We keep getting asked for a mechanical lug that lands two power cables on one busbar pad, for people who build and refit switchboards and motor control centres. They want to fit it on site with a torque wrench and ordinary inch bits or sockets, no crimping press, and use it again when a feeder changes. Plan on 50,000 a year. I'd like it made, finished and packed for about $3.

Each cable can be copper or aluminium, anything from 6 AWG solid (4.1 mm across) to 350 kcmil stranded (17.3 mm, 177 mm²), and the two needn't match. Worst case is two copper 350s at 310 A each, conductors at up to 90 °C, and the lug mustn't rise more than 50 K. Crews tighten the largest cable to 31 N m (275 lbf in) and the smallest to about 12 N m. A tightened 350 has to stand a 2.7 kN pull. It sits inside 600 V gear, where the enclosure does the insulating. The pad is the NEMA two-hole pattern: 1/2 in bolts at 44.45 mm centres, with washers up to 27 mm across. The installer brings the bolts.

Space is tight. Keep it within 120 mm long and 55 mm wide, and nothing may stand more than 55 mm off the pad, even while a cable is going in (the tool doesn't count). All the tightening has to be done from straight in front of the pad, because you can't reach the sides. Stores also want a carton of 50 under 10 kg.

# The design

**What the cables and the wrench ask for**

- Current: 2 × 310 = 620 A from two cables into one pad.
- Clamp force: with an 11/16-16 thread (pitch radius 8.2 mm, waxed friction 0.12) and friction of 0.2 at about 4 mm radius under the point, 31 N m gives 31,000 / (8.2 × 0.17 + 0.8) ≈ 14 kN. The smallest wire rubs at only about 2 mm radius, so at 12 N m it sees 12,000 / (8.2 × 0.17 + 0.4) ≈ 6.7 kN.
- Range: the same clamp must hold 177 mm² of strands and 13.3 mm² of 6 AWG.
- Access: the screws must point straight away from the pad.

**Two cables side by side, one screw each**

| Layout | Size at the brief's limits | Result |
| --- | --- | --- |
| Barrels side by side, one headless screw each | 105 × 54 mm; 52.8 mm high with a screw clear of its bore | chosen |
| One barrel above the other, stepped back | upper crown at 10 + 19 + 10 + 19 = 58 mm; with a 23.8 mm screw above it, 81.8 mm | over 55 mm |
| Two screws of this size in line on each cable | 22.5 mm more block, so 127.5 mm | over 120 mm; smaller screws would fit, but there are then four to make and tighten |
| Hex-headed screws | 27.1 mm of shank to reach the floor, plus a head of about 10 mm, above a crown at 29 mm: 66 mm | over 55 mm |

The body is therefore an L: a 27.5 mm long block for the cables and a flat tang for the bolts.

**Aluminium or copper**

Copper conducts better, but this shape would weigh about 182 × 8.9 / 2.7 = 600 g. A carton of 50 would be 30 kg, and at about $9/kg the metal alone would cost $5.40. Aluminium 6061-T6 gives 182 g and has the strength for threads. Tin plating lets it take copper and aluminium conductors alike.

The screws are of the same alloy. A steel screw would be stronger but expands less than the block, so the clamp would slacken as the lug warms. Aluminium on aluminium tends to gall, hence tin and dry wax on the screw.

**Bores and the walls that hold the clamp**

A 19 mm bore passes the 17.3 mm cable with 1.7 mm to spare. The bores stand at 25 mm centres, which leaves a 6 mm web between them and 5 mm outer walls. Half of each clamp force goes through each side wall:

- outer wall: 7,000 / (5 × 27.5) = 51 MPa mean
- web, with both screws tight: 14,000 / (6 × 27.5) = 85 MPa mean

Yield is 240 MPa. One wrench setting for both cables is an easy slip, and a wall that has set can let its cable work loose and overheat. The outer walls and the bore floors are therefore sized for 31 N m on 6 AWG, which puts 31,000 / (8.2 × 0.17 + 0.4) ≈ 17.3 kN on the middle of the floor:

- outer wall: 8,650 / (5 × 27.5) = 63 MPa mean. The pull runs an estimated 1.5 mm off the wall's middle, and this bending adds 8,650 × 1.5 × 6 / (27.5 × 5²) = 113 MPa, so the inner face sees 176 MPa. A 2.5 mm wall would see 579 MPa.
- floor: as a plain beam between the middles of wall and web, 17,300 × 24.5 / 4 = 106,000 N mm, over 27.5 × 10² / 6 = 458 mm³, gives 231 MPa. Its ends are in fact held, which lowers this. A 4.3 mm floor would see over five times as much.

The bore floor is 10 mm thick and lies 3.65 mm above the tang's top. The drill goes 0.5 mm past the block's face at full diameter, and its point runs out above the tang without touching it. The corner between block and tang ends at 28.5 mm from the rear face. A 27 mm washer on the nearer bolt starts at 31.05 mm, so it sits on flat metal.

**A screw point for both ends of the cable range**

A flat-ended 17.46 mm screw would jam on the bore's sides with 72 mm² still open beneath it, and 6 AWG would lie loose. A cone would cut strands. The point is therefore rounded to the bore's own 9.5 mm radius, with a 5 mm flat. Fully down, it leaves only about 1.1 mm² open. Even squashed to fill the gap, 6 AWG stops it roughly (13.3 − 1.1) / 17.5 = 0.7 mm earlier, so the torque goes into the wire.

The screw is 23.8 mm long. Raised 15.4 mm it clears the bore and still holds 2.6 mm of thread.

**Thread and socket under 31 N m**

On a 350 kcmil cable the point first touches with 4.3 mm of thread engaged. Strands packed to 75% fill 177 / 0.75 = 236 mm² of the bore; the screw has then gone down to 7.7 mm of engagement, 4.8 turns. Shear at the pitch line is 14,000 / (π × 16.4 × 7.7 × 0.5) = 70 MPa, against about 140 MPa. On 6 AWG at 31 N m, with about 7 mm engaged, it is 17,300 / (π × 16.4 × 7 × 0.5) = 96 MPa.

The lead angle is 1.8° and the friction angle about 7°, so the screws lock themselves.

The socket takes a 3/8 in key. Each of its six corners carries about 31 / (6 × 0.005) = 1.03 kN. Aluminium needs length for that, so the hexagon is 14 mm deep, 12.6 mm of it below the countersink.

**Tang and pad**

The tang is 54 × 6.35 mm, 343 mm², or 1.8 A/mm². The bores stay above it, so it keeps this section at its root. The bolt holes are 14.29 mm at 44.45 mm centres. They are chamfered on both faces, so no burr holds the tang off the pad.

**Getting the L shape for $3**

| Route for the body | Metal | Result |
| --- | --- | --- |
| Slice of an extruded L, cut across | 222 g slice at finished width | chosen; simple solid die |
| Mill from solid bar | 573 g | 351 g more chips |
| Extrude along the cables, bores in the section | about 230 g milled off above the tang | hollow die |
| Die casting | near net | poorer conductor, and pores under the threads |

| Piece | Count | Material | Process | What it asks of the shape |
| --- | --- | --- | --- | --- |
| Body | 1 | aluminium 6061-T6, tinned | extrude, saw, face to width, drill, countersink, tap, tumble, plate | one section across the width; 0.5 and 1 mm corner radii; open bores that drain |
| Set screw | 2 | aluminium 6061-T6, tinned and waxed | turn from bar, broach, tumble, plate | 9.7 mm pilot for the 9.6 mm hexagon, 1.5 mm deeper for chips |

At 100,000 screws a year, cold forming is worth pricing as an alternative. No finished parts are bought in.

**Assembly**

1. Plate body and screws separately; wax the screws.
2. Lay the body in a nest, tang down.
3. Run each screw in from above, point first, until about flush.
4. Check that both turn freely, and pack.

**Check against the brief**

| Target | Verdict |
| --- | --- |
| 120 × 55 mm | met: 105 × 54 mm |
| 55 mm off the pad | met: 52.8 mm with a screw just clear of its bore; about 48 mm tightened on 350 kcmil |
| Tightened from the front, no press | met; the cables slide in from the end, parallel to the pad |
| Used again | to be tested: the screws back out, but thread wear over repeated tightening is unproven |
| 4.1 to 17.3 mm cables | met by size; grip on 6 AWG to be tested, and on aluminium cables also through heating and cooling, as they creep under the clamp |
| NEMA pad, 27 mm washers | met |
| Carton of 50 under 10 kg | met: 9.1 kg of lugs, which leaves 0.9 kg for the carton and packing |
| 620 A, 50 K rise | to be tested; at an estimated 15 µΩ the loss is 6 W |
| 31 N m and 12 N m | to be tested to failure on samples; mean stresses hold |
| 2.7 kN pull | to be tested; friction of 0.2 on two sides suggests 5.6 kN |
| 600 V gear | met as a bare live part; the enclosure must give the spacing |
| 50,000 a year | not shown; the processes suit it, but cycle times for 50,000 bodies and 100,000 screws are still to be worked out |
| $3 | not costed; aluminium, the extruded slice and only two screws serve it, but both pieces, the plating and the packing must be priced before release |

Trade-offs I accept, save for the overtightened 6 AWG and the missing short-circuit rating:

- The torque for each wire size must be followed. By the sums above, 31 N m on 6 AWG leaves the outer walls unbent, but the bore floors come to 231 of 240 MPa on estimated friction, so they aren't shown to hold, and the wire may still mark the floor and be flattened too far. This stays open: samples must be overtightened in this way, the floors thickened if they set, and the torques marked on the lug, which the model doesn't have yet.
- The screws aren't captive and come out if turned too far.
- There is no wire stop; the strip length sets the depth.
- The lug has no short-circuit rating yet, and that need is missed. A fault could throw a cable out of its barrel, so before release the lug must pass a short-circuit test on its pad, with two copper 350s tied down as in a switchboard. The fault current and time that it stands have still to be found: the 25 kA in the model is a figure to test, not a rating.

design.py (build123d, millimetres) builds the pieces and their assembly, and ends with product, the parts list, where each made piece names the folder of its shop programs. Its other words: bodies: what moves as one, the first standing still; joints: a tree, each at 0 in the pose drawn; stops: copies that meet at the end of a range; order: each copy with the way it comes from, and how far; show: about six seconds of the product at work; stands: false if it is held, hung or bolted down; mounted: what a wall, door or bench holds; comes_out: pulls right out; yearly: how many are made in a year; spec: the ratings, loads, sizes and flows of such a product; tools: tool points with their payload.

FILE: design.py
"""Double-barrel aluminium lug: two conductors of 6 AWG to 350 kcmil, on a NEMA two-hole tang."""
from math import radians, sqrt, tan

from build123d import *


INCH = 25.4

# Body: a slice of an extruded L section. x = 0 is the rear face, where the cables go in.
LENGTH, WIDTH, HEIGHT = 105.0, 54.0, 37.45
BLOCK_L, TANG_T = 27.5, INCH / 4
EDGE_R, CORNER_R = 1.0, 0.5
SECTION = [(0, 0, CORNER_R), (LENGTH, 0, CORNER_R), (LENGTH, TANG_T, EDGE_R),  # x, z, radius
           (BLOCK_L, TANG_T, EDGE_R), (BLOCK_L, HEIGHT, EDGE_R), (0, HEIGHT, CORNER_R)]

# NEMA two-hole lug, for 1/2 in bolts
BOLT_D, BOLT_PITCH, BOLT_END = 9 / 16 * INCH, 1.75 * INCH, 16.0
BOLT_SINK_D = 15.2  # on the underside too, so that no burr holds the tang off its pad
BOLT_XS = (LENGTH - BOLT_END - BOLT_PITCH, LENGTH - BOLT_END)

# Wire bores, open at both ends: 10 mm floors and 5 mm outer walls, to bear the largest cable's torque even on 6 AWG
BORE_D, BORE_Z, BORE_PITCH = 19.0, 19.5, 25.0
BORE_YS = (-BORE_PITCH / 2, BORE_PITCH / 2)
BORE_DEPTH = BLOCK_L + EDGE_R / 2
BORE_SINK_D = 19.8  # lead-in for the strands at the rear
DRILL_ANGLE = 118

# Set screws: 11/16-16 UN, with a socket for a 3/8 in hex key
THREAD_D, PITCH = 11 / 16 * INCH, INCH / 16
THREAD_SINK_D = 18.3
SCREW_X, SCREW_L = BLOCK_L / 2, 15 / 16 * INCH  # length including the point
SCREW_TURNS = (15, 45)
TOP_CHAMFER = 1.4
POINT_R, TIP_D = BORE_D / 2, 5.0  # oval point with a small flat, which nests in the bore's floor to pack 6 AWG
SOCKET_AF, SOCKET_SINK_D = 9.6, 12.5
SOCKET_DEPTH = 14.0  # deep, so that aluminium flats bear the full torque
PILOT_D, PILOT_DEPTH = 9.7, SOCKET_DEPTH + 1.5  # with room for the broach's chips
TORQUE, THRUST = 31, 14000  # N m and N: the lug's own rating on its largest cable (275 lbf in), and what a waxed thread makes of it

# From a screw's top: the centre of its oval point, and the rim where that meets the thread
POINT_Z = sqrt(POINT_R**2 - TIP_D**2 / 4) - SCREW_L
RIM_Z = POINT_Z - sqrt(POINT_R**2 - THREAD_D**2 / 4)

# At RISE a screw clears its bore, and further on it comes out; at SINK its point lies in the floor of the empty bore
RISE = BORE_Z + BORE_D / 2 - HEIGHT + SCREW_L
SINK = HEIGHT + POINT_Z - BORE_Z


def point(d):
    """Length of the point of a drill of diameter d."""
    return d / 2 / tan(radians(DRILL_ANGLE / 2))


def drilled(d, depth, sink_d):
    """A countersunk, drilled hole, from the origin down."""
    with BuildPart() as hole:
        with BuildSketch(Plane.XZ):
            Polygon((0, 0), (0, -depth - point(d)), (d / 2, -depth), (d / 2, (d - sink_d) / 2), (sink_d / 2, 0), align=None)
        revolve(axis=Axis.Z)
    return hole.part


def body_section():
    """The opening of the extrusion die."""
    with BuildSketch() as section:
        Polygon(*[(x, z) for x, z, _ in SECTION], align=None)
        for x, z, radius in SECTION:
            fillet(section.vertices().sort_by_distance((x, z))[0], radius)
    return section.sketch


def make_body():
    section, wire_bore = body_section(), drilled(BORE_D, BORE_DEPTH, BORE_SINK_D)
    with BuildPart() as body:
        with BuildSketch(Plane.XZ):
            add(section)
        extrude(amount=WIDTH / 2, both=True)
        with Locations(*[Location((0, y, BORE_Z), (0, -90, 0)) for y in BORE_YS]):
            add(wire_bore, mode=Mode.SUBTRACT)
        with Locations(*[(SCREW_X, y, HEIGHT) for y in BORE_YS]):
            CounterSinkHole(THREAD_D / 2, THREAD_SINK_D / 2, HEIGHT - BORE_Z, counter_sink_angle=90)
        with Locations(*[(x, 0, TANG_T) for x in BOLT_XS]):
            CounterSinkHole(BOLT_D / 2, BOLT_SINK_D / 2, TANG_T, counter_sink_angle=90)
        chamfer([hole.edge() for hole in body.faces().sort_by(Axis.Z)[0].inner_wires()], (BOLT_SINK_D - BOLT_D) / 2)
    return body.part


def make_set_screw():
    """The origin is the middle of the top face, and the tip points down."""
    pilot = drilled(PILOT_D, PILOT_DEPTH, SOCKET_SINK_D)
    rim, tip = (THREAD_D / 2, RIM_Z), (TIP_D / 2, -SCREW_L)
    with BuildPart() as screw:
        with BuildSketch(Plane.XZ):
            with BuildLine():
                Polyline(tip, (0, -SCREW_L), (0, 0), (THREAD_D / 2, 0), rim)
                RadiusArc(rim, tip, POINT_R)
            make_face()
        revolve(axis=Axis.Z)
        chamfer(screw.faces().sort_by(Axis.Z)[-1].edges(), TOP_CHAMFER)
        add(pilot, mode=Mode.SUBTRACT)
        with BuildSketch():
            RegularPolygon(SOCKET_AF / 2, 6, major_radius=False)
        extrude(amount=-SOCKET_DEPTH, mode=Mode.SUBTRACT)
    return screw.part


if __name__ == "__main__":
    body, set_screw = make_body(), make_set_screw()
    assembly = Compound(children=[
        Location((0, 0, 0)) * body,  # Body-1
        *[Location((SCREW_X, y, HEIGHT), (0, 0, turn)) * set_screw for y, turn in zip(BORE_YS, SCREW_TURNS)],  # Set screw
    ])

SHUT, OPEN, OUT = (round(travel / PITCH * 360) for travel in (-SINK, RISE, SCREW_L))
SCREWS = [("near screw", "Set screw-1", BORE_YS[0]), ("far screw", "Set screw-2", BORE_YS[1])]
product = {
    "name": "Double-barrel aluminium mechanical lug",
    "yearly": 50000,
    "pieces": {
        "Body": {"folder": "body", "material": "aluminium 6061-T6", "finish": "tin",
                 "threads": [{"male": False, "d": THREAD_D, "pitch": PITCH, "from": [SCREW_X, y, HEIGHT], "to": [SCREW_X, y, BORE_Z]}
                             for y in BORE_YS]},  # tapped to the bore's axis; the thread ends where it meets the bore
        "Set screw": {"folder": "set_screw", "material": "aluminium 6061-T6", "finish": "tin",  # with dry wax over it
                      "threads": [{"male": True, "d": THREAD_D, "pitch": PITCH, "from": [0, 0, 0], "to": [0, 0, RIM_Z]}]},
    },
    "bodies": {"lug": ["Body-1"], **{name: [copy] for name, copy, _ in SCREWS}},
    "joints": [{"name": name, "type": "screw", "on": "lug", "moves": name, "at": [SCREW_X, y, HEIGHT], "axis": [0, 0, 1],
                "pitch": PITCH, "range": [SHUT, OUT], "comes_out": True} for name, _, y in SCREWS],
    "stops": [{"joint": name, "at": SHUT, "between": [copy, "Body-1"]} for name, copy, _ in SCREWS],
    "order": [{"put": ["Body-1"]},  # the screws are turned in along their threads
              *[{"put": [copy], "from": [0, 0, 1], "travel": SCREW_L + 2} for _, copy, _ in SCREWS]],
    "show": [{"move": {"near screw": OPEN}, "seconds": 1.5}, {"move": {"far screw": OPEN}, "seconds": 1.5},
             {"move": {"near screw": 0}, "seconds": 1.5}, {"move": {"far screw": 0}, "seconds": 1.5}],
    "stands": False,
    "mounted": ["Body-1"],
    "spec": {
        "size": [LENGTH, WIDTH, HEIGHT], "grams": 182,
        "volts": 600, "hz": 60, "cooling": "AN", "ip": 0,
        "amps": 620, "ka": 25, "watts_lost": 6,  # no rating of its own: the current is that of two copper 350 kcmil cables, and the 25 kA is still to be tested
        "mates": [["Body-1", "NEMA lug 2"]],
        "swap": {"pull": [0, 0, 1], "grip": "Body-1", "live": False, "tools": True},
        "loads": [*[{"joint": name, "newton_metres": TORQUE} for name, _, _ in SCREWS],
                  *[{"on": copy, "newtons": THRUST, "way": [0, 0, 1]} for _, copy, _ in SCREWS],  # the clamped cable pushes back
                  {"on": "Body-1", "newtons": 2700, "way": [-1, 0, 0], "at": [SCREW_X, BORE_YS[0], BORE_Z]}],  # pull on a cable
    },
}
